**Background**
Workshops and laboratories want working parts in ABS, polycarbonate and fibre-filled nylon. On open machines these plastics warp and split. They need a high-temperature filament 3D printer for the bench, closed and heated, that builds one part from two materials.

**Goals**
- Parts up to 360 mm wide, 270 mm deep and 270 mm high, weighing up to 8 kg; at least 300 mm of the width open to both materials.
- One material melted at up to 380 °C, the other at up to 230 °C.
- Bed at 120 °C within 10 minutes; air round the part at 60 °C.
- Head speed of 150 mm/s, steps in the plane no coarser than 0.02 mm, layers down to 0.05 mm.
- The operator can watch the print with the machine shut.
- Chamber air is cleaned of particles during printing.

**Constraints**
- Volume: 400 machines a year.
- Room on the bench, over handles and knobs: 600 mm deep, 700 mm wide, 800 mm high. At most 60 kg without filament, for two people to lift.
- One 230 V, 10 A socket, through an IEC 60320 C14 inlet.
- Two spools, 200 mm in diameter, 70 mm wide, bore 52 mm, with 1.75 mm filament, kept inside the machine. It must notice when either runs out.
- Jobs arrive by USB stick or by a USB type B cable.
- Opening any door onto the print stops the axes within 0.5 s and cuts the bed and chamber heat. A stop control is within reach at the front. Live mains parts can be reached only with a tool.
- The maker is a small sheet-metal and machining shop. The volume carries no moulds of its own, and steel pieces over 300 mm long are deburred by hand.

# The design

**What the brief asks of the structure**

An 8 kg print weighs about 80 N. The bed that carries it, with its lifting parts, will weigh about 7 kg, so the lift must raise some 150 N. The nozzles see only light drag, but the feeders push filament with up to 45 N. Heat decides most of the rest: warm air, a hot bed and electronics share one cabinet.

**Fitting the travel and two spools on the bench**

1. *The bed moves only up and down; the head moves in the plane.* A bed that slides front to back needs 270 mm of plate and 270 mm of travel. That leaves 60 mm of the permitted depth for walls, drive and spools, and it would shake an 8 kg print. Here the travels are 400 × 300 × 300 mm, with 2 mm beyond each end before a stop.

2. *The spools stand in two bays behind the chamber.* One on each side would make the machine 629 + 140 = 769 mm wide, which is too much. Standing on top they would bring it to 910 mm; lying there they would block the lid. The rear bay is about 104 mm deep inside, and each spool passes its door opening with 2 mm to spare at the closest points.

3. *Electronics go below the chamber.* A base 86 mm high holds supply, controller, relays and lift motors, with its own fan. The floor drops out from below with the electrics on it, and two screwed decks close the hatches above.

**A cabinet that stays square and can be seen through**

4. *Base and shell are 1.5 mm steel.* The shell's corners are tabbed and welded. A partition, bay floor and 3 mm gantry plate brace it through spot-welded flanges. The gantry plate carries the rails, the cross shaft and the tops of rods and screws.

5. *Panes, lid and spool doors are amber acrylic, 3 or 4 mm thick.* Acrylic softens near 100 °C, above the 70 °C allowed for in the chamber. It grows more than steel, so the fixed panes have 4.2 mm holes for M3 screws.

**Lifting a heavy print level**

6. *Two ball screws, 16 × 4 mm, and four 12 mm rods carry the bed from both sides.* With a lift on one side only, 80 N at 284 mm would load the guides with 23 N·m.

7. *Ball screws, not sliding ones.* Two 0.26 N·m motors give about half their torque while running: 2 × 0.13 × 2π / 0.004 = 408 N before losses. At 88% efficiency that is about 360 N. A sliding screw at about 36% gives some 147 N, which leaves no reserve over the load. The price is that a ball screw runs back when the power fails.

8. *The plate is 330 × 420 × 5 mm aluminium on three sprung screws.* It weighs 1.9 kg, so 100 K takes about 170 kJ: under three minutes from a 1,000 W mat, before losses. The screws pass slots in the frame that point at the bed's middle, so the hot plate can grow. Their springs, 12.4 mm across with 7 working turns of 1.8 mm wire, have 79,000 × 1.8⁴ / (8 × 10.6³ × 7) = 12.4 N/mm; pressed together by 8.5 mm, each gives 105 N.

**Moving the head fast without skewing the beam**

9. *The beam is 25 × 20 mm aluminium on two rails.* A head of about 1.5 kg bends it by 15 × 500³ / (48 × 69,000 × 16,700) = 0.03 mm.

10. *One motor drives both ends of the beam through an 8 mm cross shaft.* Two motors could lose step with each other. At 13 N a belt, the shaft's 458 mm from drive pulley to far belt twists by less than 0.01 mm at the belt.

11. *Belts of 2 mm pitch run on 20-tooth pulleys.* That is 40 mm a turn, or 0.0125 mm a microstep. The screws move 0.00125 mm a microstep.

**Two melts on one head**

12. *The feeders ride on the head.* Feeders in the spool bays would lighten it by two 220 g motors, but would push through almost 1 m of tube. At 45 N, 990 mm of filament with a modulus near 2,000 MPa shortens by about 9 mm, which blurs every start and stop.

13. *The nozzles stand 50 mm apart, so they share 400 − 50 = 350 mm.* The right one, for 420 °C, has a copper block, because aluminium has lost most of its strength there, and a nozzle of hardenable stainless steel for fibre-filled plastics. The left one, for 260 °C, has an aluminium block and a brass nozzle. Each heat sink slides in its clamp to match the nozzle heights.

**Heat, air and the operator's hands**

14. *A 900 W finned element and fan warm the chamber.* About 1.9 m² of single skin at 6 W/m²K and 40 K loses some 460 W. A second fan draws air through a HEPA cartridge and past the spools.

15. *Door and lid switches block both large heaters at once, and the axes after 0.3 s.* A latching button on the front drops the mains relay without the controller's help. Run-out switches watch both filaments.

**Making 400 a year**

- Panels, trays and brackets: laser-cut and folded steel, powder-coated or zinc-plated. Long blanks are brushed by hand; many small ones are tumbled.
- Panes: laser-cut acrylic, left flat.
- Crossbars, rail beds, beam, carriage and bearing blocks: milled aluminium. On crossbars, rail beds and beam, the seats that must line up are cut in one set-up.
- Heat breaks, nozzles, sinks, spindles and feed wheels: turned from bar.
- Part duct and pulley guard: printed in PA12, which gives hollow shapes without a mould.
- Bought: motors, rails, rods, screws, bearings, belts, drag chains, fans, heaters, filter, supply, relays, screen, probe, hinges, grips, grilles and warning signs.

**Order of assembly**

1. Weld base and shell, with their nuts and studs pressed in; then coat them.
2. Fit inlet, buttons and fan in the base, then lift motors, rods and screws.
3. Wire the floor at the bench; screw it in from below.
4. Add bed frame and heated plate.
5. Fit heater, filter, screen, spindles and sensors in the shell; lower it over the lift.
6. Bring in the cross shaft with its endless belt already on it. Align the upper rod holders with the bed at the top; then fit rails and beam.
7. Build the head aside, lower it through the lid opening and fit the belt.
8. Lay cables and tubes; fit decks, doors, lid and panes.
9. Test earth and insulation, tune the heaters, level the bed.

**Check against the brief**

The model still lacks the nozzle heaters' limiters and their guards, and the lift screws' brakes.

| Target | Verdict |
|---|---|
| 600 × 700 × 800 mm | Met: 517 × 629 × 710 mm over handles and screw heads |
| 60 kg | Met by estimate: 48 to 52 kg; to be weighed |
| Build space | Met: 400 × 300 × 300 mm |
| Shared width 300 mm | Met: 350 mm |
| 8 kg print | Lift: met, about 360 N against 150 N. Bed springs: met, 105 N each, since a print right over one screw loads it with 80 + 11 (plate) = 91 N; a front spring of 70 N would give way with the weight more than about 75 mm forward. The price is that a nozzle that runs into the bed has to press with about 95 N or more before the plate gives |
| 150 mm/s | Drives laid out for 180 mm/s; to be tested |
| Steps and layers | Steps: met, 0.0125 mm in the plane. Layers: 0.05 mm is 40 microsteps; to be tested |
| 380 and 230 °C | Rated 420 and 260 °C; to be tested |
| Bed and chamber heat | To be tested |
| View of the print | Met: the door's window is 391 × 308 mm and reaches 51 mm above the nozzles' tips; a lamp lights the chamber |
| Clean air | To be tested. The side walls have no slots high up, as these would let some air out unfiltered; whether the motors up there stay cool enough has to be tested |
| 10 A socket | C14 inlet: met. Current: on ratings (1,000 + 900 + about 220 W into the 24 V supply) / 230 V = 9.2 A, but not shown for the start, as a cold PTC element draws more than its rating. That has to be measured; if the sum passes 10 A, the controller must start mat and element in turn |
| Spools, run-out, USB | Met: spools of 200 × 70 mm sit on 51.6 mm spigots, each filament has a run-out switch, and there are sockets for stick and type B cable |
| Door stop within 0.5 s, heat cut | Laid out for 0.3 s; to be tested |
| Stop control, mains behind tools | Met: the button is on the front; screwed covers close off live parts, and air slots 3 or 4 mm wide keep fingers out |
| 400 a year | Moulds: met, no part needs one of its own. Output: the shop's hours for about 8 machines a week have yet to be worked out |

Known weak spots: there is no holding brake. Relays short the lift motors when the power fails, and a 10 kg print then sinks at an estimated 2 mm/s. This stays open: the bed can pinch a hand below it, so each screw needs a brake that closes without current, and room for it has to be found before release. The nozzle heaters have no thermal cut-out of their own, and they stay hot when the door opens; they rely on the controller and the stop button. Before release each block needs a limiter that cuts its power without the controller, and a guard against touch; both needs are missed. Common thermal fuses melt far below 420 °C, so a second sensor in each block, and a switch for it to open, have to be worked out. So has a guard that lets the leads out and the nozzles be changed; how hot the guard gets has to be tested. The nozzles must stay bare below it to print, so door and lid each bear a hot-surface sign near the handle.

design.py (build123d, millimetres) builds the pieces and their assembly, and ends with product, the parts list, where each made piece names the folder of its shop programs. Its other words: bodies: what moves as one, the first standing still; joins: how the copies of a body hold; joints: a tree, each at 0 in the pose drawn; stops: copies that meet at the end of a range; loops: pins that close a linkage; couples: gears, screws, belts and cables; followers: pushed along until they touch; springs: their two ends; cables: drawn only; order: each copy with the way it comes from, and how far; show: about six seconds of the product at work; yearly: how many are made in a year; spec: the ratings, loads, sizes and flows of such a product; drives: what moves each axis; tools: tool points with their payload; harnesses: wires and cables with their ends, holds and runs, cut to length. Part 1 of 8:

FILE: design.py
"""Enclosed high-temperature filament printer with two nozzles, build space 400 x 300 x 300.

The front is -x and the right side -y: the head (X axis) runs along y, the beam (Y axis) along x.
"""

import math

from build123d import *


# ---- Stock and standard holes
LIGHT_SHEET, SHEET, FRAME_SHEET, PLATE = 1, 1.5, 2, 3
PANE, THICK_PANE = 3, 4
CLEAR = {2: 2.4, 3: 3.4, 4: 4.5, 5: 5.5}
COUNTERBORE = {3: (6, 3.5), 4: (8, 4.5)}
PITCH = {2: 0.4, 3: 0.5, 4: 0.7, 5: 0.8, 6: 1, 12: 1.75}
CLINCH = {3: 4.2, 4: 5.4}  # holes for self-clinching nuts
GROMMET_HOLE, GROMMET_BORE, SMALL_HOLE, SMALL_BORE = 20, 15, 14, 10
PANE_HOLE = 4.2  # for M3; a warm pane grows up to 1 more than the steel
ALIGNING_HOLE, ALIGNING_WASHER = {3: 4.2, 4: 6}, (4.3, 10, 1.5)  # in pieces that are lined up on a weldment before they are tightened
CORNER_GAP = 0.2  # between the walls of a folded box
SEAM_LAP = 12  # the flat of a flange that is spot-welded
PRESS, BEARING_PRESS = 0.02, 0.01  # the seat of a pressed pin, and of a ball bearing (K7), is this much under size
LEAD_IN = 0.5  # chamfer at the mouth of a seat

# ---- Catalogue faces
MOTOR_SIDE, MOTOR_HOLES, MOTOR_PILOT, MOTOR_SHAFT, SHAFT_FLAT = 42.3, 31, 22, 5, 0.5  # NEMA 17
SHORT_MOTOR_L, X_MOTOR_L, Y_MOTOR_L = 34, 40, 48
RAIL_W, RAIL_H, RAIL_PITCH, RAIL_SINK = 12, 8, 25, 4.5  # miniature rail 12
BLOCK_L, BLOCK_W, BLOCK_H, BLOCK_HOLES, BLOCK_TAPPED = 45.4, 27, 13, 20, 3.5
BELT_PITCH, BELT_W, BELT_BACK, BELT_LAND, BELT_TOOTH = 2, 6, 0.38, 0.25, 0.7  # GT2
PULLEY_TEETH, PULLEY_HUB, PULLEY_FACE, PULLEY_D, PULLEY_OD = 20, 7, 7, 16, 12.22
PULLEY_R = PULLEY_TEETH * BELT_PITCH / (2 * math.pi)
PULLEY_W, IDLER_RACE = PULLEY_FACE + 2, (5, 8, 10)
PULLEY_BELT, PULLEY_SCREW = PULLEY_W / 2 + PULLEY_HUB, (PULLEY_W + PULLEY_HUB) / 2  # from the belt's middle to the hub's end and to the set screws
MAGNET_D = 10
PLUGS = {"JST PH 6": (13.8, 4.5, 4.5), "JST XH 2": (7.3, 5.7, 5), "JST XH 4": (12.3, 5.7, 5), "PicoBlade 5": (7.6, 3.2, 2.8)}  # wide, thick, depth in the socket
SOCKET_PLAY, SOCKET_WALL, MOTOR_SOCKET = 0.1, 0.7, (MOTOR_SIDE / 2 + 5, 4.5)  # a motor's socket: from its axis, and from its back

# ---- Enclosed power supply
PSU_L = 215  # length
PSU_W = 115  # width
PSU_H = 30  # height
PSU_HOLES = [[-75.0, -25.0], [-75.0, 25.0], [75.0, -25.0], [75.0, 25.0]]  # threaded holes in the base, x and y
PSU_THREAD = 4  # their thread
PSU_SCREW_IN = 4  # how deep a screw may enter the base
PSU_ENDS = 9  # screw terminals
PSU_PITCH = 9.5  # terminals, centre to centre
PSU_STEP = 17  # length of the terminals' end
PSU_VENTS = [23, 12]  # ventilation holes along and across
PSU_VENT_X = -8.5  # middle of the ventilation holes
PSU_FAN = []  # fan diameter; none if it cools by itself

# ---- Terminal strip
STRIP_POLES = 6  # poles
STRIP_PITCH = 10  # pitch
STRIP_L = 59  # length
STRIP_W = 19  # width, along the wires
STRIP_H = 15.5  # height
STRIP_HOLE = 3.2  # fixing hole between poles
STRIP_TUBE = 5.4  # brass tube diameter
STRIP_BORE = 3.5  # wire hole
STRIP_SCREW = 3  # clamp screw thread
STRIP_HEAD = 4.8  # clamp screw's head, slotted, held in its shaft
STRIP_SY = 4.8  # screws from the middle, along the wires

# ---- Home switch
HOME_HX = -8.6  # lever's hinge along x
HOME_HY = 7.6  # lever's hinge above the mounting holes
HOME_REACH = 16  # lever's length from its hinge
HOME_LIFT = 12.5  # lever's slope at rest
HOME_WIDE = 3.6  # lever width
HOME_ROLLER = 0  # roller diameter, 0 for a plain lever
HOME_RISE = 0  # roller's axis above the lever
HOME_L = 19.8  # case length
HOME_H = 10.2  # case height
HOME_T = 6.4  # case thickness
HOME_BELOW = 2.9  # mounting holes above the case's foot
HOME_PITCH = 9.5  # between the mounting holes
HOME_HOLE = 2.35  # mounting hole
HOME_PX = -2.5  # plunger from the middle, along x
HOME_PD = 2  # plunger diameter
HOME_TX = [-8, 0.8, 8]  # terminals along x
HOME_TERM_W = 3.2  # terminal width
HOME_TERM_L = 6.4  # terminal length
HOME_TERM_T = 0.5  # terminal thickness
HOME_EYE = 1.6  # hole in the terminal, 0 for none
SWITCH_HINGE, SWITCH_TRIP = (HOME_HX, HOME_HY, HOME_T / 2), 9
SWITCH_PRESSED, SWITCH_SWING = 8, 10.5  # the lever's turn with the axis at its stop or the door shut, and at most

# ---- Cabinet; the origin lies on the floor under its middle
DEPTH, WIDTH, HEIGHT, CHAMFER = 485, 620, 680, 60
OUT_X, OUT_Y = DEPTH / 2, WIDTH / 2
IN_X, IN_Y = OUT_X - SHEET, OUT_Y - SHEET
SKIRT_Z = 82
SIDES = (-1, 1)  # right, left
SEAM_TAB, SEAM_PLAY = 20, 0.2  # tabs of front and back panel lie in notches of the sides; welded over and ground flush
SEAM_TABS_Z, SEAM_TABS_X = (130, 380, 590), (-110, 190)
WINDOW_X, WINDOW_Z = -31.5, 289
WINDOW, WINDOW_PANE = (308, 254, 19.5), (331, 275, 24.5)  # wide, high, clipped corner
WINDOW_SCREWS = [(WINDOW_X + i * 159, WINDOW_Z + j * 75) for i in SIDES for j in SIDES]
SLOT_W = 3
GRIP_X, GRIP_Z, GRIP_FLANGE, GRIP_POCKET, GRIP_RISE, GRIP_WALL = 50.5, 632, (95, 45), (83, 27, 22), 2, 2
GRIP_CUT = (GRIP_POCKET[0] + 2 * GRIP_WALL + 0.4, GRIP_POCKET[1] + 2 * GRIP_WALL + 0.4)
Z_SWITCH_X, Z_SWITCH_SLOT_Z = -92.5, 448.5
Z_SWITCH_SPACER, SWITCH_POCKET = 10, (30, 10, 2)  # the lever meets the floor of a pocket in the crossbar
SIDE_CLIP_HOLES = [(147, 524.5), (189, 534), (224, 534), (224, 569)]
REAR_CLIP_HOLES = [(-299, 233), (-299, 427), (-219, 569)]
SPARE_HOLES = [(-296, 482), (-266, 482), (281, 672), (298.5, 672)]
SADDLES, SADDLE_HOLES, SADDLE_SLANT = [(33, 626.5), (48, 647)], 18, 55  # on the rear wall, for the guide tubes
BAY_Y, BAY_Z, BAY_OPENING, BAY_DOOR, BAY_DOOR_R = 135, 305, 218, (227, 230), 16
BAY_MAGNET_Y, BAY_PIN_HOLE_Y, BAY_EAR_Y, BAY_EAR_R = 240, 211, 251, 21  # a spool passes post and ear by 2
HINGE_L, HINGE_W, HINGE_T, KNUCKLE, HINGE_HOLE_X, HINGE_HOLE_Y = 38, 22, 1, 4.2, 7, 13
BAY_HINGE_Y, BAY_HINGE_Z = 19, (BAY_Z - 75, BAY_Z + 75)
GRILLE_Y, GRILLE_Z, GRILLE_D, GRILLE_HOLE = 230, 160, 40, 34
LID_FRONT, LID_HINGE_X, LID_HINGE_Y, LID_W = -170, 136.5, 150, 470
LID_OPENING = (-160, 130, 225)  # front, rear, half width
LID_HINGE, LID_LEAF, LID_BARREL, LID_HINGE_HOLES = 38, 5, 10, 25
HINGE_BACKING, LID_MAGNET, LID_MAGNET_X = (20, 60), (6, 3), -163.5
HANDLE_X, HANDLE_SPAN, HANDLE_RISE, HANDLE_D, HANDLE_R, HANDLE_TAPPED = -136, 96, 23, 6, 9, 9
DOOR_Y, DOOR_TOP, DOOR_GAP = 250, 573, 1.5
DOOR_OPENING = [(DOOR_Y, 228), (DOOR_Y, DOOR_TOP - 16), (DOOR_Y - 16, DOOR_TOP), (16 - DOOR_Y, DOOR_TOP), (-DOOR_Y, DOOR_TOP - 16), (-DOOR_Y, 284), (16 - DOOR_Y, 268), (-97, 268), (-31, 212), (DOOR_Y - 16, 212)]
DOOR_WINDOW = [(206, 248), (206, 536), (196, 546), (-175, 546), (-185, 536), (-185, 304), (-175, 294), (-102, 294), (-38, 238), (196, 238)]
DOOR_PANE = [(222, 238), (222, 546), (206, 562), (-185, 562), (-201, 546), (-201, 294), (-185, 278), (-99, 278), (-33, 222), (206, 222)]
DOOR_SCREWS = [(214, 300), (214, 484), (120, 554), (-100, 554), (-193, 484), (-193, 330), (-135, 286), (10, 230), (150, 230)]
DOOR_HINGE_Y, DOOR_HINGE_Z = DOOR_Y - DOOR_GAP / 2, (280, 505)
DOOR_SWING, BAY_DOOR_SWING, LID_SWING = 170, 143, 180
DOOR_STOP, DOOR_STOP_LAP = (440, 16), 4  # a print of full height passes under it
CATCH_Z, CATCH_MAGNET_Y, CATCH_MAGNETS, DOOR_HANDLE_Y = 420, -240, 24, -218
SCREEN_Y, SCREEN_Z, SCREEN_VIEW, SCREEN_GLASS = -176.5, 212, (97, 56), (105.5, 67, 4)  # 4.3 inch
COVER_W, COVER_DEEP, COVER_CREASE, COVER_SLOPE = 110, 24, -14, 20  # heights on cover and ledge count from the screen's middle
COVER_CHEEK, COVER_STUDS = 46, (125, 26, (0, 7))  # a cheek's length up the slope; the studs' pattern and its middle
LEDGE_TOP, LEDGE_ROOT, LEDGE_KNEE, LEDGE_LIP = -28, -39, 20, (93, 27)  # the lip: wide, and from the wall
SCREEN_SOCKET, COVER_NOTCH = (-20, -20, 9.2), 13
COVER_VENTS_AT, COVER_VENT_PITCH, COVER_PORT_AT, COVER_PORT = (-36, -21), 13, (21, -22), (22, 6)
DOOR_SWITCH_Z, LID_SWITCH_X, SWITCH_BRACKET = 455, -120, (20, 20)
LAMP, LAMP_Z, LAMP_STUDS, LAMP_LUG = (300, 14), 600, 314, 2
HOT_SIGN, DOOR_SIGN, LID_SIGN = (40, 0.5), (DOOR_HANDLE_Y, 512), (HANDLE_X, 90)  # wide, thick; near the handles

# ---- Base
BASE_X, BASE_Y, DECK_Z = IN_X - 0.5, IN_Y - 0.5, 86
FOOT_L, FOOT_SLOPE, FOOT_H = 49, 11, 12
FLOOR_Z, FLOOR_GAP = 14.5, (0.5, 2)  # its upper face; the wider gap lets the USB socket slide into its wall
FLOOR_BRACKET, FLOOR_SCREW_IN, FLOOR_LUG_X = 25, 14.5, 20  # reach and height of what the floor is screwed to
RUBBER_FOOT_D, RUBBER_FOOT_WEB, BENCH_GAP = 24, 4, 1  # the feet keep the painted walls off the bench
SLOT_Z, SLOT_L, SLOT_X, SLOT_PITCH, SLOTS = 52, 18, -174.5, 10, 36
USB_X, USB_CUT, USB_HOLE_Z = SLOT_X + 5 * SLOT_PITCH, (14, 12.5), 61.5
INLET_Y, INLET_Z, INLET_CUT, INLET_SCREWS = 246, 53.5, (27.5, 28), 40  # IEC 60320 C14 with fuse
INLET_DEEP, INLET_PINS = 22, {"N": (-7, 2), "L": (7, 2), "PE": (0, 6)}
KNOCKOUT_Y, KNOCKOUT = 188, (32, 24)
DECKS_AT, DECK, DECK_LAP = [(-51, s * 129) for s in SIDES], (328, 226), 14
DECK_HOLES = [(i * (DECK[0] - DECK_LAP) / 2, j * (DECK[1] - DECK_LAP) / 2) for i in (-1, 0, 1) for j in SIDES]
DECK_SCREWS = [(x + u, y + v) for x, y in DECKS_AT for u, v in DECK_HOLES]
SHELL_SCREWS = [(x, s * 262) for x in (-227, 122) for s in SIDES]
BUTTON_Y, BUTTON_HOLE, BUTTON_L, BUTTON_TABS = 200, 16.2, 28, 7
STOP_BUTTON_Y = -65
STICK_Y, STICK_SCREWS, STICK_L = -110, 30, 30
BOARD_AT, BOARD, BOARD_CORNER, BOARD_HOLES, BOARD_STANDOFF = (-150, -224), (125, 160, 1.6), 3, (75, 150), 30
USB_ON_BOARD, USB_LEGS = (USB_X - BOARD_AT[0], -BASE_Y - BOARD_AT[1]), (12, 10.3)  # the socket's mouth; its legs' distance apart and from the mouth
SUPPLY_AT, SUPPLY_HOLES = (-138, 55), (50, 150)
MAINS_X, MAINS_Y, MAINS_PITCH = -6, 58, 55  # the mains loom runs along y between two rows of three units
MAINS_ROW = [MAINS_Y + k * MAINS_PITCH for k in range(3)]
LEVERS_AT, LEVER_BLOCK, LEVER_HOLES, LEVER_FOOT = [(-56, y) for y in MAINS_ROW], (18.6, 30, 8.4), 40, 2  # terminals for line, neutral and earth
LEVER_WAYS, LEVER_PITCH, LEVER_PORT_Z = 5, 5.7, 5.5
RELAYS_AT, RELAY_HOLES, RELAY_TERMINALS, RELAY_TERMINAL_Z = [(66, y) for y in MAINS_ROW[:2]], 47.6, (48, 28), 16
POWER_RELAY_AT, POWER_RELAY, POWER_RELAY_HOLES, POWER_RELAY_TABS = (55, -65), (50, 33, 36), 60, (16, 18)
STRIP_AT, STRIP_HOLES = (45, MAINS_ROW[2]), 40
BASE_FAN_X, BASE_FAN_Z = 150, 49
FAN, FAN_T, FAN_HOLES = 60, 25, 50

# ---- Inside the shell
PARTITION_X, PARTITION_FOOT, BAY_FLOOR_Z, GANTRY_Z = 135, 20, 193.5, 472
GANTRY_OPENING = (130, 218)  # rear edge, half width
GANTRY_FLANGES_X, GANTRY_FLANGE_Y = [(-225, -135), (75, 125), (155, 205)], (-120, 150)  # on each side wall, and on the rear wall
PARTITION_FLANGES_Z = [(110, BAY_FLOOR_Z - SHEET), (205, 440)]  # the bay floor rests on the lower pair
CROSS_FLANGE, BAY_FLANGE = 530, 45  # lengths of the flanges across the cabinet, and at the bay floor's ends
SPOOL_Y, SPOOL_X, SPOOL_D, SPOOL_W, SPOOL_BORE, SPOOL_WOUND = 128, 142, 200, 70, 52, 176
SPINDLE_D, SPINDLE_THREAD, SPOOL_NUT_L, SPOOL_FLANGE = 16, 12, 16, 55
SPIGOT, SPOOL_PLAY, SPINDLE_RELIEF, SPINDLE_TAPPED = (SPOOL_BORE - 0.4, 5), 0.5, (9.4, 4), 16  # hub and nut each carry the spool on a spigot
TUBE_D, TUBE_BORE, TUBE_X, INLET_TUBE_L = 4, 2, 222, 40  # PTFE guide tube
RIGHT_SENSOR, LEFT_SENSOR = (15.5, 394), (207, 445)  # y and z of their middles on the filament; the right one lies, the left one stands
SENSOR, SENSOR_TOP, SENSOR_NOSE = (12, 28, 17.5), 5, 14  # the case; its top over the filament; the tapered inlet
SENSOR_HOLES, SENSOR_SCREW_Z, SENSOR_PORT, SENSOR_GRIP, SENSOR_SOCKET = 18, -8, 4, 8, (0, 6, 12)
SENSOR_FOOT, SENSOR_FOOT_HOLES = 22, (0, 13, (-14, -2.5))  # of their brackets, under the gantry plate and clear of the rail bed
CASSETTE_Z, CASSETTE_H, BOX_FLANGE = 139, 76, 16
HEATER_Y, HEATER_BOX, HEATER_FAN_Y, ELEMENT_Y, ELEMENT, ELEMENT_HOLES = 115, (210, CASSETTE_H, 70), 68, -35, (100, 62, 26), (120, 40)
ELEMENT_CAP, ELEMENT_LEADS = (10, 24), 57  # the cap over its thermostat and fuse, and its middle
INTAKE_RINGS, INTAKE_W, INTAKE_SPOKE = (31, 42, 53), 4, 2.5  # ring slots before the fan's blades; they pass 38 m3/h
FILTER, FILTER_RIM, FILTER_GASKET = (106, 72, 28), 5, (3, 2)  # the gasket free and squeezed
FILTER_Y, FILTER_BOX = -150, (110, CASSETTE_H, FILTER_GASKET[1] + FILTER[2] + SHEET)
TUBE_HOLES, TUBE_BUSH = [(TUBE_X, 165), (TUBE_X, LEFT_SENSOR[0])], (8, 5)  # through the gantry plate
THERMISTOR_AT = (-232, 440)

# ---- Cable ways and earth studs
CLIP_W, CLIP_T, CLIP_REACH, CLIP_END = 10, 1.2, 6, 5  # band; from the screw to the cable, and to the legs' end
CLIPS = {"Bed clip": 10, "Trunk clip": 10, "Cable clip": 7, "Loom clip": 5, "Lead clip": 3}
TIE_SLOT, TIE_BRIDGE, LUG_T = (6, 2.5), 4, 0.8
BASE_GROMMETS = {"trunk": (220, -285), "heater": (222, 60), "front": (-200, -285), "bed": (110, 0)}
SMALL_BASE_GROMMETS = {"sensors": (152, -285), "heater fan": (222, 180), "filter fan": (215, -100), "shell earth": (-200, 285)}
HEATER_GROMMET, HEATER_FAN_GROMMET, HEATER_CLIP = (ELEMENT_Y + ELEMENT_LEADS, 0), (83, 20), (-35, -9.5)  # about the heater box's middle
BAY_GROMMET, PARTITION_GROMMET, GANTRY_GROMMET, SWITCH_GROMMET = (226, -287), (-297, 456), (227, -294), (229, -258)
FLOOR_TIES = {  # x, y, and the loom's heading in degrees
    "mains": [*[(MAINS_X, MAINS_Y + (k - 1.5) * MAINS_PITCH, 90) for k in (0, 2, 4)], (60, 246, 0), (150, 246, 0), (-120, 225, 180), *[(-215, y, -90) for y in (135, -10)], (-175, 260, 135)],
    "control": [(-226, -135, 90), (-180, -100, 0), (-40, -100, 0), (70, -100, 0), (125, -60, 90), (125, 20, 90), (125, 80, 90), (125, 215, 90)],
    "trunk": [(-100, -122, 0), (0, -185, 0), (130, -185, 0), (215, -225, -90)],
    "sensors": [(-40, -222, 0), (100, -222, 0)],
    "lift": [(-74, y, 90) for y in range(-165, 200, 147)],
    "bed": [(160, 55, 90), (90, 153, 180)],
    "heater": [(195, 130, 90), (90, 183, 180)],
    "heater fan": [(205, 270, 180)],
    "filter fan": [(190, -110, 180)],
}
RISER_TIES, PARTITION_TIES = [(-285, z) for z in (275, 420)], [(y, 455) for y in (-260, -140, -20, 120)]
GANTRY_CLIPS, GANTRY_TIE = [(62, -296), (-62, -296), (180, -262)], (229, -240)
FRONT_CLIPS, FRONT_NOTCH = [(-284, 130), (-284, 275), (-284, 420), (-268, 545), (-205, 592)], (9, 536)
TOP_CLIPS = [(170, -227), (50, -243), (-60, -243)]
INLET_EARTH, FLOOR_EARTH, SHELL_EARTH, FRONT_EARTH, DOOR_EARTH, HEATER_EARTH = (160, 215), (45, 218), (285, 130), (268, 330), (236, 440), (0, 20)
BED_CLIP, KEY_HOLE = (30, -CLIPS["Bed clip"] / 2 - CLIP_REACH), 8
MAT_PATCH, PATCH, FRAME_CLIP, FRAME_EARTH, PLATE_EARTH = (100, 15), (40, 50, 7), (80, 152), (140, 60), (152, 110)  # about the bed's middle

# ---- Lift and bed
LIFT_X, LIFT_Y, ROD_SPAN, ROD_D, ROD_L = -32, 284, 240, 12, 400
BAR_Z, BAR, BAR_OUTBOARD, BAR_PAD = 281, (280, 62, 15), 20, 6
BUSH_D, BUSH_L, BUSH_FLANGE, BUSH_FLANGE_T, BUSH_PCD = 21, 57, 32, 6, 32  # LM12 long, square flange
SCREW_D, SCREW_LEAD, SCREW_JOURNAL, SCREW_END = 16, 4, 10, 8
SCREW_TOP = SCREW_END + 0.005  # k5, for the floating bearing
NUT_D, NUT_L, NUT_FLANGE, NUT_FLATS, NUT_FLANGE_T, NUT_PCD = 28, 42, 48, 40, 10, 38  # ball nut 16
NUT_ANGLES = (0, 45, 135, 180, 225, 315)
BEARINGS = {"6000": (10, 26, 8, 15.1), "608": (8, 22, 7, 12.5), "688": (8, 16, 5, 10.6), "623": (3, 10, 4, 5.2)}  # bore, outside, width, inner ring
THRUST_BLOCK, THRUST_FOOT, THRUST_LIP, THRUST_HOLES, CAP_HOLES = (96, 36, 18), 6, 2, (82, 20), 42
LIFT_MOTOR_Z, COUPLING_Z, COUPLING_D, COUPLING_L, LOCK_NUT_T = 50, 57.5, 20, 25, 5
BEARING_FLOAT = 2  # of the top bearing, up and down
HOLDER, HOLDER_HOLES, TOP_HOUSING = (44, 24, 6), 32, (54, 30, BEARINGS["608"][2] + 2 * BEARING_FLOAT)
COLLAR_D, COLLAR_L, COLLAR_SCREW, BUFFER_BORE, BUFFER_T = 22, 12, (6, 8), 11.5, 2
FRAME_Z, FRAME, FRAME_X = 300, (338, 380, 16.5), -43
HANGER_W, HANGER_Y, HANGER_LAP, HANGER_SCREW_Y, HANGER_SCREWS = 182, 262, 20, 250, 140
BED_Z, BED, BUILD_SHEET, MAT = 335, (330, 420, 5), 0.5, (280, 400, 1.5)
LEVEL_POINTS = [(-157, 0), (157, -170), (157, 170)]  # about the bed's middle
LEVEL_SLOT = 6  # in the frame, pointing at the bed's middle: the hot plate grows along them
SEAT_D, SEAT_T, BED_SPRING_D, BED_SPRING_WIRE = 29, 7, 12.4, 1.8
THUMB_NUT_D, THUMB_NUT_L, THUMB_NUT_NECK, THUMB_NUT_TAPPED = 24, 27, (10, 17), 15  # its knurl hangs below the frame's lips
PLATE_Z = BED_Z - BUILD_SHEET - BED[2]
BED_SPRING_L, BED_SPRING_FREE = PLATE_Z - SEAT_T - FRAME_Z, 31  # 105 N each with 7 working turns: an 8 kg print right over the front one and half of the plate load it with 91 N

# ---- Axes. HEAD_X and HEAD_Y lie midway between the nozzles; sizes named _DX count from HEAD_X
TRAVEL_X, TRAVEL_Y, TRAVEL_Z, HEAD_SPEED = 400, 300, 300, 180
NOZZLE_Z, NOZZLE_PITCH, FIRST_LAYER = 495, 50, 0.2
HEAD_X, HEAD_Y = 47, 120
HEAD_MID_Y = NOZZLE_PITCH / 2  # the right nozzle covers the whole bed
OVERRUN = 2  # from each edge of the build space to the stop; the home switches trip within it
X_RANGE = tuple(HEAD_MID_Y + s * (TRAVEL_X / 2 + OVERRUN) - HEAD_Y for s in SIDES)
Y_RANGE = tuple(FRAME_X + s * (TRAVEL_Y / 2 + OVERRUN) - HEAD_X for s in SIDES)
Z_ZERO = NOZZLE_Z - BED_Z  # the sheet touches the nozzles; beyond it the bed's springs give
Z_RANGE = (Z_ZERO - TRAVEL_Z - OVERRUN, Z_ZERO + OVERRUN)

# ---- Gantry
Y_RAIL_Y, Y_RAIL_L, X_RAIL_L, STOP_T = 250, 400, 500, 4
RAIL_BED_Y, RAIL_BED_T = (-14, 28), 6  # from the rail's middle, +y toward the bed
RAIL_BED_SCREWS = [(x, y) for x in (-150, 0, 150) for y in (-10, 23)]
RAIL_Z = GANTRY_Z + RAIL_BED_T
BEAM_DX, BEAM_Z, BEAM = 32, 520, (25, 558, 20)  # front face, underside
BEAM_SCREWS_Y = (250, 271)
RAIL_LIP, FOOT_LIP = 1.5, 3  # machined edges that line up the rails, and the beam on its feet
X_RAIL_Z = BEAM_Z + BEAM[2] / 2
FOOT_DX, FOOT_LONG, FOOT_Z = 53, 42, RAIL_Z + BLOCK_H
Y_RAIL_X = FRAME_X + FOOT_DX
STOP_REACH = (Y_RAIL_L - RAIL_PITCH - TRAVEL_Y - BLOCK_L) / 2 - OVERRUN  # from a rail's last screw to the stop's face
SHAFT_X, SHAFT_Z, SHAFT_D, SHAFT_L = 213, 506, 8, 592
Y_BELT_Y, Y_IDLER_X, IDLER_BRACKET_W, IDLER_SLOTS = 290, -219, 36, (20, -9)
PILLOW, PILLOW_FOOT, PILLOW_HOLES = (46, 12, 22), 8, 38  # foot, thickness, across the boss
PILLOW_Y = Y_BELT_Y - PULLEY_BELT - 1  # the outer faces, a shim from the pulleys
PILLOWS = [(-PILLOW_Y, -1), (-145, -1), (PILLOW_Y, 1)]
Y_MOTOR_Y, Y_MOTOR_Z, DRIVE_BELT_Y = -186, 446, -168.5
Y_BRACKET_H, GUARD, GUARD_WALL, GUARD_EAR = 44, (24, 34, 24), 1.5, 2.5
SHAFT_FLATS, FLAT_W = (PULLEY_SCREW - Y_BELT_Y, DRIVE_BELT_Y - PULLEY_SCREW, Y_BELT_Y - PULLEY_SCREW), 6
Y_MOTOR_SCREWS = [(-214.5 + i * 15, Y_MOTOR_Z + j * 15.5) for i in SIDES for j in SIDES]
X_BELT_DX, X_BELT_Z, X_MOTOR_Y, X_MOTOR_Z, X_IDLER_Y = 46, 547, -257, 565, 261
X_BRACKET_W, X_BRACKET_SCREWS, X_BRACKET_SCREW_Z = 42, (-250, -271), 508
CLAMP, CLAMP_HOLES, CLAMP_OFFSET, CLAMP_GROOVE = (30, 14, 4), 22, 6.5, (1.5, 0.8)
CHAIN, CHAIN_ROOM, CHAIN_R, CHAIN_PITCH, CHAIN_HOLES = (24, 15), (15, 10), 38, 20, 8
CHAIN_H, CHAIN_FLOOR = 2 * CHAIN_R + CHAIN[1], (CHAIN[1] - CHAIN_ROOM[1]) / 2
CHAIN_PIN, CHAIN_PLAY, CHAIN_HEEL, CHAIN_TURN = 5, 0.05, 3, 31  # a link's heels stop it when straight, and at this angle
CHAIN_SCREW, CHAIN_FOOT = 14, 1  # from an end bracket's pin to its screws; the moving bracket's foot keeps the links clear of the carrier
X_LINKS, Y_LINKS = 17, 15
X_CHAIN_DX, X_TRAY_Y, X_TRAY_SCREWS = 72, (-200, 66), (-150, -50, 50)
X_TRAY_LIP, X_TRAY_TIES, CHAIN_TIE = 22, (-180, -80, 20), 14  # a tie grips the cables this far beyond each end of a chain
Y_CHAIN_DX, Y_CHAIN_Y, Y_CHAIN_Z, Y_TRAY_X, Y_TRAY_SCREWS, Y_TRAY_SCREW_Y = 48, -293, 518, (-170, 55), (-110, -80, 28), -298
CARRIER_SCREWS, UPRIGHT_TIE, UPRIGHT_TIE_SLANT, MOTOR_TIE_DX = [(-270, 542), (-250, 542)], (-251, 571), -40, 60
X_SWITCH_DX, FLAG_Z, FLAG_D = 44.5, 514, 4
X_SWITCH_Y = HEAD_Y + X_RANGE[0] - FLAG_D / 2 - SWITCH_TRIP
Y_SWITCH_X, Y_SWITCH_Y = Y_RAIL_X + (TRAVEL_Y + BLOCK_L) / 2 + OVERRUN + SWITCH_TRIP, -233

# ---- Head
CARRIAGE_DX, CARRIAGE_Y, CARRIAGE_Z = (13, BEAM_DX - BLOCK_H), (-53, 56), (509, BEAM_Z + CHAIN_H + CHAIN_FOOT)
CARRIAGE_SUNK = 3  # its screws' heads lie flush, and their tips 0.5 off the floor of the rail block's threads
SHELF_DX, SHELF_Z, SINK_STUB, SINK_WAIST = -13, (548, 558), 10, (9, 5)
FEED_Z, FILAMENT, WHEEL_D, WHEEL_ROOT, FILAMENT_BORE = 580, 1.75, 12, 11, 2
FEED_DY = -(WHEEL_ROOT + FILAMENT) / 2
ROLLER_DY = (BEARINGS["623"][1] + FILAMENT) / 2
PIVOT = (FEED_DY + MOTOR_HOLES / 2, FEED_Z - MOTOR_HOLES / 2)
LEVER_DX, LEVER_DY, LEVER_EYE, PINCH_DX, PINCH_Z, PINCH_HOLE = (3.3, 12.8), (7.5, 13), 9, 8, 598, 5.8
LEVER_GAP = 1.5  # to the inlet guide: the roller follows the filament as the wheel's teeth sink in
GUIDE_DX, GUIDE_DY, GUIDE_Z = -7, (-8, LEVER_DY[0] - LEVER_GAP), (FEED_Z + 12, FEED_Z + 24)
FITTING_D, FITTING_SEAT, FITTING_H, FITTING_GRIP = 8, 11, 4, 14  # sunk into the guide, for a wide bend of the filament under the lid
CARRIAGE_TIES = [(-47.5, 553.5), (-47.5, 606.5), (50.5, 570), (50.5, 590)]
PIVOT_D, PIVOT_L, LEVER_SWING = 5, 10, 4
PINCH_SPRING_D, PINCH_SPRING_WIRE, PINCH_SPRING_L, PINCH_SPRING_FREE = 7.5, 1, 11, 14
PINCH_SLEEVE_L = LEVER_DY[1] + PINCH_SPRING_L - GUIDE_DY[1]
NOZZLE_TIP, NOZZLE_THREAD, HOT_THREAD, ORIFICE, MELT_Z = 5, 7.5, 6, 0.4, 1.4
HOT_BLOCK, HOT_BLOCK_DY, HOT_BLOCK_Z = (20, 22, 12), 2, NOZZLE_Z + NOZZLE_TIP + 0.5
CARTRIDGE, CARTRIDGE_AT, THERMOCOUPLE, THERMOCOUPLE_AT = (6, 20), (8, 7.5), (3, 20), (-6, 6)
LEAD_BEAD = (4.5, 3)  # of the cartridge; the thermocouple stands out of the block as far
HOT_HEX, HOT_RELIEF, FUNNEL = 7, (4.7, 1.6), 2.8  # across flats; diameter and width behind a thread; mouth of the filament's bore
BREAK_Z, BREAK, BREAK_NECK = NOZZLE_Z + NOZZLE_TIP + NOZZLE_THREAD, (5, 2.5, 2, 12), 3  # lower thread, neck, hexagon, upper thread
SINK_Z, SINK_D, SINK_CORE, SINK_FINS, FIN_PITCH, FIN_T = BREAK_Z + sum(BREAK[:3]), 22, 10, 9, 3, 1
SINK_TAPPED, LINER_BORE, LINER_L = BREAK[3] + 3.5, TUBE_D + 0.1, 28
SINK_FAN, SINK_FAN_T, SINK_FAN_HOLES, SINK_FAN_Z = 30, 10, 24, 531
BLOWER, BLOWER_T, BLOWER_Z, BLOWER_SCREWS = 40, 10, 578, [(-17, 17), (17, -17)]
FAN_PLATE_DX, FAN_PLATE_SCREW_Y, DUCT_SCREW_Y, DUCT_EAR = SHELF_DX - FRAME_SHEET, 36, 18.5, 3
FAN_PLATE_W, SHIELD_W, SHIELD_DY, SHIELD_Z = 82, 76, 42, (NOZZLE_Z + 6, NOZZLE_Z + 16)
DUCT_WALL, DUCT_W, HEADER_DX, HEADER_Z = 1.2, 18, (-31, -18), (NOZZLE_Z + 10, NOZZLE_Z + 20)
SPOUT_W, SPOUT_H, SPOUT_L, SPOUT_Z, SPOUT_DIP = 14, 3, 6, NOZZLE_Z + 2.5, 20  # the jets pass under shield and blocks, onto the bead
SHELF_MID = sum(SHELF_Z) / 2
PROBE_DY, PROBE_HOLES, PROBE_FLANGE, PROBE_SOCKET = 52, 18, 2.5, (0, 7, -9)
PROBE_BODY, PROBE_PIN, PROBE_SPACER = 36.3, 4, 9  # drawn in, the pin stands 3.7 above the nozzles; such probes ask for 2.3 to 4.3
ANCHOR_HOLES, CHAIN_PLATE_SCREWS, CARRIAGE_TAPPED = 8, [(sum(CARRIAGE_DX) / 2, y) for y in (-2, 18)], 11
STAY_POST, STAY_HEADINGS = 43, (-55, -45)  # the tube stay turns the guide tubes toward the right, and fans them apart
STAY_Z = CARRIAGE_Z[1] + FRAME_SHEET + STAY_POST
STAY_REACH = STAY_Z - TUBE_D / 2 - GUIDE_Z[1] - FITTING_H  # the radius of that bend, about that of a spool's core
HEAD_BOARD_AT, HEAD_BOARD, HEAD_BOARD_HOLES, HEAD_STANDOFF = (56, -5), (72, 34, 1.6), [(-31, -12), (31, -12), (10, 12)], (4.2, 8)
TRUNK_SOCKET, HOT_END_SOCKETS, PEGS, PEG_D = (-14.5, 12.4), [(8, -12.4), (20, 12.4)], 28.7, 3  # the pegs of the angled Micro-Fit sockets

# ---- Supply nets
GND, LOGIC, INPUT, HEATERS, AUX = "GND", "+5V", "+24V", "+24V_HEATERS", "+24V_AUX"
PROBE_NETS = [GND, "PROBE_5V", "PROBE_PIN", "PROBE"]

# ---- Sample print
PRINT_Y, PRINT_RISE, PRINT_H, PRINT_X, FUSELAGE_D, RAFT = -135, 65, 105, (-175, 55), 19, 0.6
FIN = [(-15, 0), (36, 0), (54, PRINT_RISE), (16, PRINT_H), (-20, PRINT_H), (-20, 89), (3, 67), (0, 44)]
TAILPLANE, TAILPLANE_Z, TAILPLANE_ROLL = [(4, -67), (53, -67), (50, 0), (56, 67), (7, 67), (0, 0)], 63.5, 16
LEG_X, LEG_Y, LEG_D, LEG_Z, LEG_GUSSET = 130, 25, 12, (22.5, 56.5, 78), (14, 24)  # a leg's foot, joint and top; its gussets' reach and height
SKID_D, SKID_Z, STRUTS_X, STRUT_T, STRUT_RAKE = 10, 67, (120, 177), 6, 24
CABIN_X, CABIN_D, CABIN_Z, PYLONS_X = (120, 215), 24, 90, (128, 149, 168)

LOW = (Align.CENTER, Align.CENTER, Align.MIN)
HIGH = (Align.CENTER, Align.CENTER, Align.MAX)
CUT = Mode.SUBTRACT
UP, DOWN, REAR, FRONT, LEFT, RIGHT = (0, 0, 1), (0, 0, -1), (1, 0, 0), (-1, 0, 0), (0, 1, 0), (0, -1, 0)


# ======== Features


def at(x, y, z, way=UP, x_way=None):
    """A place whose z axis points along way."""
    return Location(Plane((x, y, z), x_dir=x_way or (LEFT if way[0] else REAR), z_dir=way))


def grid(a, b, middle=(0, 0)):
    """The corners of an a x b hole pattern; two holes if a or b is 0."""
    return sorted({(middle[0] + i * a / 2, middle[1] + j * b / 2) for i in SIDES for j in SIDES})


def circle_of(d, angles, middle=(0, 0)):
    return [(middle[0] + d / 2 * math.cos(math.radians(a)), middle[1] + d / 2 * math.sin(math.radians(a))) for a in angles]


def rail_holes(length, middle=0):
    return [middle + (k + 0.5) * RAIL_PITCH - length / 2 for k in range(length // RAIL_PITCH)]


def slab(xs, ys, zs, mode=Mode.ADD):
    """A box between two values on each axis."""
    with Locations((sum(xs) / 2, sum(ys) / 2, sum(zs) / 2)):
        Box(abs(xs[1] - xs[0]), abs(ys[1] - ys[0]), abs(zs[1] - zs[0]), mode=mode)


def boss(points, d, length, way=UP, mode=Mode.ADD):
    with Locations(*[at(*point, way) for point in points]):
        Cylinder(d / 2, length, align=LOW, mode=mode)


def drill(points, d, depth, way=DOWN):
    boss(points, d, depth, way, CUT)


def counterbore(points, size, depth, way=DOWN):
    drill(points, CLEAR[size], depth, way)
    drill(points, *COUNTERBORE[size], way)


def countersink(points, size, depth):
    """Seats for ISO 10642 heads in a face that looks up."""
    with Locations(*points):
        CounterSinkHole(CLEAR[size] / 2, 1.12 * size, depth, 90)


def taper(points, d, depth, way=DOWN):
    """Cuts a cone that is d across at each point."""
    with Locations(*[at(*point, way) for point in points]):
        Cone(d / 2, 0, depth, align=LOW, mode=CUT)


def seat(points, d, depth, way=DOWN):
    """A bored or reamed hole with a lead-in."""
    drill(points, d, depth, way)
    taper(points, d + 2 * LEAD_IN, d / 2 + LEAD_IN, way)


def holes(points, d):
    """Round holes in a sketch."""
    with Locations(*points):
        Circle(d / 2, mode=CUT)


def outline(points, mode=Mode.ADD):
    """A polygon in a sketch, whichever way round its points run."""
    points = [tuple(point)[:2] for point in points]
    area = sum(a[0] * b[1] - b[0] * a[1] for a, b in zip(points, points[1:] + points[:1]))
    return Polygon(*(points if area > 0 else points[::-1]), align=None, mode=mode)


def clipped(wide, high, corner, middle=(0, 0)):
    half = [(wide / 2, corner - high / 2), (wide / 2, high / 2 - corner), (wide / 2 - corner, high / 2), (corner - wide / 2, high / 2)]
    return [(middle[0] + s * u, middle[1] + s * v) for s in (1, -1) for u, v in half]


def folded(points, t):
    """The section of a bent sheet: one face runs along the points, the metal lies to its left, the inside radius is t."""
    face = [Vector(point) for point in points]
    ways = [(b - a).normalized() for a, b in zip(face, face[1:])]
    lefts = [Vector(-way.Y, way.X) for way in ways]
    back = [p + (a + b) * (t / (1 + a.dot(b))) for p, a, b in zip(face, [lefts[0], *lefts], [*lefts, lefts[-1]])]
    with BuildSketch() as section:
        outline(face + back[::-1])
        for k in range(1, len(face) - 1):
            outer, inner = (face, back) if ways[k - 1].cross(ways[k]).Z > 0 else (back, face)
            fillet(section.vertices().sort_by_distance(inner[k])[0], t)
            fillet(section.vertices().sort_by_distance(outer[k])[0], 2 * t)
    return section.sketch


def fold_edge(start, end, outward, way, t):
    """Folds a stretch of a sheet's edge toward way, between two reliefs; start and end lie on the fold's outer corner."""
    start, end = Vector(start), Vector(end)
    across, half = Plane((start + end) / 2, x_dir=outward, z_dir=Vector(outward).cross(Vector(way))), (end - start).length / 2
    with Locations(across.location):
        Box(3 * t, t, 2 * (half + t), align=(Align.MAX, Align.MIN, Align.CENTER), mode=CUT)
    extrude(across * folded([(-3 * t, 0), (0, 0), (0, 2 * t + SEAM_LAP)], t), half, both=True)


def turned(points):
    """The half section of a round piece about z, from (diameter, z) points."""
    with BuildSketch(Plane.XZ) as section:
        outline([(d / 2, z) for d, z in points])
    return section.sketch


def solid_of(profile):
    """The half section between the axis and an outside profile of (diameter, z) points."""
    return turned([(0, profile[0][1]), *profile, (0, profile[-1][1])])


def groove(d, start, end, outside=100):
    """Cuts a groove about z down to the diameter d."""
    revolve(turned([(d, start), (outside, start), (outside, end), (d, end)]), Axis.Z, mode=CUT)


def ring(bore, outside, length):
    with BuildPart() as tube:
        Cylinder(outside / 2, length, align=LOW)
        Hole(bore / 2)
    return tube.part


def slot_field(middle, count, length, pitch=6):
    """A row of upright air slots in a sketch."""
    with Locations(middle), GridLocations(pitch, 0, count, 1):
        SlotOverall(length, SLOT_W, rotation=90, mode=CUT)


def tie_slots(points, rotation=0, mode=CUT):
    """Pairs of slots in a sketch; a cable tie passes round the bridge between them and a cable along x."""
    with Locations(*[Location(point, rotation) for point in points]), GridLocations(0, TIE_BRIDGE + TIE_SLOT[1], 1, 2):
        SlotOverall(*TIE_SLOT, mode=mode)


def plug_socket(plug, mouth, way, row, long):
    """A shrouded header whose mouth looks along way, with its pins along row."""
    wide, thick, deep = PLUGS[plug]
    with Locations(at(*mouth, way, row)):
        Box(wide + 2 * (SOCKET_PLAY + SOCKET_WALL), thick + 2 * (SOCKET_PLAY + SOCKET_WALL), long, align=HIGH)
        Box(wide + 2 * SOCKET_PLAY, thick + 2 * SOCKET_PLAY, deep, align=HIGH, mode=CUT)


def box_screws(size):
    return grid(size[0] + BOX_FLANGE + 2, size[1] - 26)


def open_box(wide, high, deep):
    """A folded box, open at z = 0, with a screw flange at each end."""
    x, y, bend = wide / 2, high / 2, 2 * SHEET
    with BuildPart() as box:
        extrude(Plane.XZ * folded([(x + BOX_FLANGE, SHEET), (x, SHEET), (x, deep), (-x, deep), (-x, SHEET), (-x - BOX_FLANGE, SHEET)], SHEET), y - bend, both=True)
        extrude(Plane.YZ * folded([(y, 0), (y, deep), (-y, deep), (-y, 0)], SHEET), x - bend, both=True)
        for s in SIDES:  # short of the bend reliefs the walls close the corners
            slab((-x, x), (s * y, s * (y - SHEET)), (0, deep - bend - SHEET))
            extrude(Plane.XZ * folded([(s * (x + BOX_FLANGE), SHEET), (s * x, SHEET), (s * x, deep - bend - SHEET)][::s], SHEET), y - SHEET - CORNER_GAP, both=True)
        drill([(u, v, SHEET) for u, v in box_screws((wide, high))], 3, SHEET)
    return box.part


# ======== Base


def foot_arch(half):
    return [(half - FOOT_L, 0), (half - FOOT_L - FOOT_SLOPE, FOOT_H), (FOOT_L + FOOT_SLOPE - half, FOOT_H), (FOOT_L - half, 0)]


SCREW_AXES = [(LIFT_X, s * LIFT_Y) for s in SIDES]
ROD_AXES = [(LIFT_X + i * ROD_SPAN / 2, s * LIFT_Y) for s in SIDES for i in SIDES]
HOLDER_SCREWS = [point for axis in ROD_AXES for point in grid(HOLDER_HOLES, 0, axis)]
THRUST_SCREWS = [point for axis in SCREW_AXES for point in grid(*THRUST_HOLES, axis)]
LEVER_SCREWS = [point for middle in LEVERS_AT for point in grid(0, LEVER_HOLES, middle)]
WALL_X, WALL_Y = BASE_X - SHEET, BASE_Y - SHEET  # the inner faces
FEET_AT, FLOOR_SCREWS = grid(2 * (WALL_X - FLOOR_SCREW_IN), 2 * (WALL_Y - FLOOR_SCREW_IN)), grid(0, 2 * (WALL_Y - FLOOR_SCREW_IN), (FLOOR_LUG_X, 0))


def make_base():
    bend = 2 * SHEET
    slots = [SLOT_X + k * SLOT_PITCH for k in range(SLOTS)]
    with BuildPart() as base:
        extrude(Plane.XZ * folded([(BASE_X, BENCH_GAP), (BASE_X, DECK_Z), (-BASE_X, DECK_Z), (-BASE_X, BENCH_GAP)], SHEET), BASE_Y - bend, both=True)
        extrude(Plane.YZ * folded([(BASE_Y, BENCH_GAP), (BASE_Y, DECK_Z), (-BASE_Y, DECK_Z), (-BASE_Y, BENCH_GAP)], SHEET), BASE_X - bend, both=True)
        for s in SIDES:  # below the bend reliefs the walls close the corners
            slab((-BASE_X, BASE_X), (s * BASE_Y, s * (BASE_Y - SHEET)), (BENCH_GAP, SKIRT_Z))
            slab((s * BASE_X, s * (BASE_X - SHEET)), (SHEET + CORNER_GAP - BASE_Y, BASE_Y - SHEET - CORNER_GAP), (BENCH_GAP, SKIRT_Z))
        with BuildSketch(Plane.XZ.offset(BASE_Y)):  # right wall
            outline(foot_arch(BASE_X))
            with Locations(*[(x, SLOT_Z) for x in slots if abs(x - USB_X) > 2.5 * SLOT_PITCH]):
                SlotOverall(SLOT_L, SLOT_W, rotation=90)
            with Locations((USB_X, SLOT_Z - 0.5)):
                Rectangle(*USB_CUT)
            with Locations((USB_X, USB_HOLE_Z)):
                Circle(CLEAR[3] / 2)
        extrude(amount=-SHEET, mode=CUT)
        with BuildSketch(Plane.XZ.offset(-BASE_Y)):  # left wall with the fan's outlet
            outline(foot_arch(BASE_X))
            with Locations(*[(x, SLOT_Z) for x in slots if x < BASE_FAN_X - FAN / 2 - SLOT_PITCH]):
                SlotOverall(SLOT_L, SLOT_W, rotation=90)
            with Locations((BASE_FAN_X, BASE_FAN_Z)):
                with GridLocations(6, 0, 7, 1):
                    SlotOverall(FAN_HOLES, SLOT_W, rotation=90)
                with GridLocations(FAN_HOLES, FAN_HOLES, 2, 2):
                    Circle(CLEAR[4] / 2)
        extrude(amount=SHEET, mode=CUT)
        with BuildSketch(Plane.YZ.offset(BASE_X)):  # rear wall
            with Locations((KNOCKOUT_Y, INLET_Z)):  # a knock-out for a second inlet, on two bridges
                Rectangle(*KNOCKOUT)
                Rectangle(KNOCKOUT[0] - 2 * SHEET, KNOCKOUT[1] - 2 * SHEET, mode=CUT)
                Rectangle(3, KNOCKOUT[1], mode=CUT)
            with Locations((INLET_Y, INLET_Z)):
                RectangleRounded(*INLET_CUT, 1)
            for y, d in ((INLET_Y, CLINCH[3]), (KNOCKOUT_Y, 3)):
                with Locations((y, INLET_Z)), GridLocations(INLET_SCREWS, 0, 2, 1):
                    Circle(d / 2)
            outline(foot_arch(BASE_Y))
        extrude(amount=-SHEET, mode=CUT)
        with BuildSketch(Plane.YZ.offset(-BASE_X)):  # front wall with the start and stop buttons and the stick's socket
            outline(foot_arch(BASE_Y))
            with Locations((BUTTON_Y, SLOT_Z), (STOP_BUTTON_Y, SLOT_Z)):
                Circle(BUTTON_HOLE / 2)
            with Locations((STICK_Y, SLOT_Z)):
                Rectangle(15, 8)
                with GridLocations(STICK_SCREWS, 0, 2, 1):
                    Circle(CLEAR[3] / 2)
        extrude(amount=SHEET, mode=CUT)
        with BuildSketch(Plane.XY.offset(DECK_Z)):  # top
            with Locations(*DECKS_AT):
                RectangleRounded(DECK[0] - 2 * DECK_LAP, DECK[1] - 2 * DECK_LAP, 8)
            for points, d in ((SCREW_AXES, 24), (THRUST_SCREWS, CLEAR[4]), (HOLDER_SCREWS + SHELL_SCREWS, CLINCH[4]), (DECK_SCREWS, CLINCH[3]), ([BED_CLIP], 3), ([INLET_EARTH], 4),
                              (BASE_GROMMETS.values(), GROMMET_HOLE), (SMALL_BASE_GROMMETS.values(), SMALL_HOLE)):
                with Locations(*points):
                    Circle(d / 2)
        extrude(amount=-SHEET, mode=CUT)
    return base.part

def make_base_floor():
    """The electrics are built and wired on it at the bench; it is screwed in from below."""
    x, y = WALL_X - FLOOR_GAP[0], WALL_Y - FLOOR_GAP[1]
    lip = y - FLOOR_BRACKET - 2 * FLOOR_GAP[1]
    with BuildPart() as floor:
        with BuildSketch():
            RectangleRounded(2 * x, 2 * y, 3)
            holes(FEET_AT + FLOOR_SCREWS, CLEAR[4])
        extrude(amount=-SHEET)
        for s in SIDES:
            fold_edge((s * x, -lip, -SHEET), (s * x, lip, -SHEET), (s, 0, 0), UP, SHEET)
        tapped = grid(POWER_RELAY_HOLES, 0, POWER_RELAY_AT) + grid(0, STRIP_HOLES, STRIP_AT) + LEVER_SCREWS
        drill([(*point, 0) for point in tapped], 3, SHEET)
        drill([(*point, 0) for point in grid(*BOARD_HOLES, BOARD_AT)], CLEAR[3], SHEET)
        drill([(*point, 0) for point in grid(*SUPPLY_HOLES, SUPPLY_AT)], CLEAR[4], SHEET)
        drill([(*point, 0) for relay in RELAYS_AT for point in grid(RELAY_HOLES, 0, relay)], CLINCH[4], SHEET)
        drill([(*FLOOR_EARTH, 0)], 4, SHEET)
        with BuildSketch():
            for x, y, heading in sum(FLOOR_TIES.values(), []):
                tie_slots([(x, y)], heading, Mode.ADD)
        extrude(amount=-SHEET, mode=CUT)
    return floor.part


def make_foot_plate():
    """It is spot-welded into a corner of the base, at the origin, and takes the floor and a rubber foot."""
    t, side = FRAME_SHEET, FLOOR_BRACKET
    angle = folded([(0, side), (0, 0), (side, 0)], t)
    with BuildPart() as plate:
        extrude(Plane.XZ.offset(-side) * angle, side - 3 * t, dir=RIGHT)
        extrude(Plane.YZ.offset(side) * angle, side - 3 * t, dir=FRONT)
        drill([(FLOOR_SCREW_IN, FLOOR_SCREW_IN, t)], CLINCH[4], t)
    return plate.part


def make_floor_lug():
    """It is spot-welded to a side wall of the base at y = 0, and holds up the floor's middle."""
    with BuildPart() as angle:
        extrude(Plane.YZ * folded([(0, FLOOR_BRACKET), (0, 0), (FLOOR_BRACKET, 0)], FRAME_SHEET), FLOOR_BRACKET / 2, both=True)
        drill([(0, FLOOR_SCREW_IN, FRAME_SHEET)], CLINCH[4], FRAME_SHEET)
    return angle.part


def make_rubber_foot():
    high = FLOOR_Z - SHEET
    with BuildPart() as foot:
        revolve(turned([(10, 0), (RUBBER_FOOT_D - 3, 0), (RUBBER_FOOT_D, high), (CLEAR[4], high), (CLEAR[4], high - RUBBER_FOOT_WEB), (10, high - RUBBER_FOOT_WEB)]), Axis.Z)
    return foot.part


def make_deck():
    """The cover of a service hatch in the chamber's floor."""
    with BuildPart() as deck:
        with BuildSketch():
            RectangleRounded(*DECK, 6)
            holes(DECK_HOLES, CLEAR[3])
        extrude(amount=LIGHT_SHEET)
    return deck.part


# ======== Shell


def side_blank():
    with BuildSketch() as side:
        outline([(-OUT_X, SKIRT_Z), (OUT_X, SKIRT_Z), (OUT_X, HEIGHT), (CHAMFER - OUT_X, HEIGHT), (-OUT_X, HEIGHT - CHAMFER)])
        fillet(side.vertices().filter_by_position(Axis.Y, HEIGHT - CHAMFER, HEIGHT), 2 * SHEET)
        outline(clipped(*WINDOW, (WINDOW_X, WINDOW_Z)), CUT)
        holes(WINDOW_SCREWS, CLINCH[3])
        with Locations((GRIP_X, GRIP_Z + GRIP_RISE)):
            Rectangle(*GRIP_CUT, mode=CUT)
        with Locations(*[Location((s * OUT_X, z), 90) for s in SIDES for z in SEAM_TABS_Z], *[(x, HEIGHT) for x in SEAM_TABS_X]):
            Rectangle(SEAM_TAB + SEAM_PLAY, 2 * SHEET, mode=CUT)
    return side.sketch


def seam_tabs(s):
    """The tabs on both edges of the front (-1) or rear (1) wall."""
    with Locations(*[(s * (OUT_X - SHEET / 2), 0, z) for z in SEAM_TABS_Z]):
        Box(SHEET, WIDTH, SEAM_TAB)


def make_right_side():
    with BuildPart() as side:
        with BuildSketch():
            add(side_blank())
            holes(SIDE_CLIP_HOLES, 3)
            with Locations(*grid(HOME_PITCH, 0, (Z_SWITCH_X, Z_SWITCH_SLOT_Z))):
                SlotOverall(6, CLEAR[2], rotation=90, mode=CUT)
        extrude(amount=SHEET)
    return side.part


def make_left_side():
    with BuildPart() as side:
        extrude(side_blank(), SHEET)
    return side.part


SADDLE_SCREWS = [point for saddle in SADDLES for point in circle_of(SADDLE_HOLES, (SADDLE_SLANT, SADDLE_SLANT + 180), saddle)]


def make_back_panel():
    """The rear wall and the top in one sheet."""
    with BuildPart() as back:
        extrude(Plane.XZ * folded([(OUT_X, SKIRT_Z), (OUT_X, HEIGHT), (LID_OPENING[0], HEIGHT)], SHEET), IN_Y, both=True)
        seam_tabs(1)
        with Locations(*[(x, 0, HEIGHT) for x in SEAM_TABS_X]):
            Box(SEAM_TAB, WIDTH, SHEET, align=HIGH)
        with BuildSketch(Plane.YZ.offset(OUT_X)):
            with Locations(*grid(2 * BAY_Y, 0, (0, BAY_Z))):
                RectangleRounded(BAY_OPENING, BAY_OPENING, 12)
            holes(grid(2 * BAY_EAR_Y, 0, (0, BAY_Z)), 2 * BAY_EAR_R)  # ears for the doors' magnets
            with Locations(*[(s * (BAY_HINGE_Y + HINGE_HOLE_X + 1), z) for s in SIDES for z in BAY_HINGE_Z]):
                RectangleRounded(11, HINGE_L - 2, 2)  # room for the hinges' nuts
            hinge_screws = [(s * (BAY_HINGE_Y - HINGE_HOLE_X), z + j * HINGE_HOLE_Y) for s in SIDES for z in BAY_HINGE_Z for j in SIDES]
            for points, d in ((hinge_screws, CLINCH[3]), (grid(2 * GRILLE_Y, 0, (0, GRILLE_Z)), GRILLE_HOLE), (Y_MOTOR_SCREWS, CLEAR[4]), (REAR_CLIP_HOLES + SADDLE_SCREWS + SPARE_HOLES, 3)):
                with Locations(*points):
                    Circle(d / 2)
        extrude(amount=-SHEET, mode=CUT)
        with BuildSketch(Plane.XY.offset(HEIGHT)):
            with Locations((LID_OPENING[1], 0)):
                RectangleRounded(DEPTH, 2 * LID_OPENING[2], 10, align=(Align.MAX, Align.CENTER))
            with Locations(*grid(0, 2 * LID_HINGE_Y, (LID_HINGE_X + LID_HINGE_HOLES / 2, 0))), GridLocations(0, LID_HINGE_HOLES, 1, 2):
                Circle(CLINCH[4] / 2)
            with Locations(*TOP_CLIPS):
                Circle(3 / 2)
        extrude(amount=-SHEET, mode=CUT)
    return back.part


FRONT_STUDS = FRONT_CLIPS + grid(LAMP_STUDS, 0, (0, LAMP_Z)) + [(SCREEN_Y + u, SCREEN_Z + v) for u, v in grid(*COVER_STUDS)]
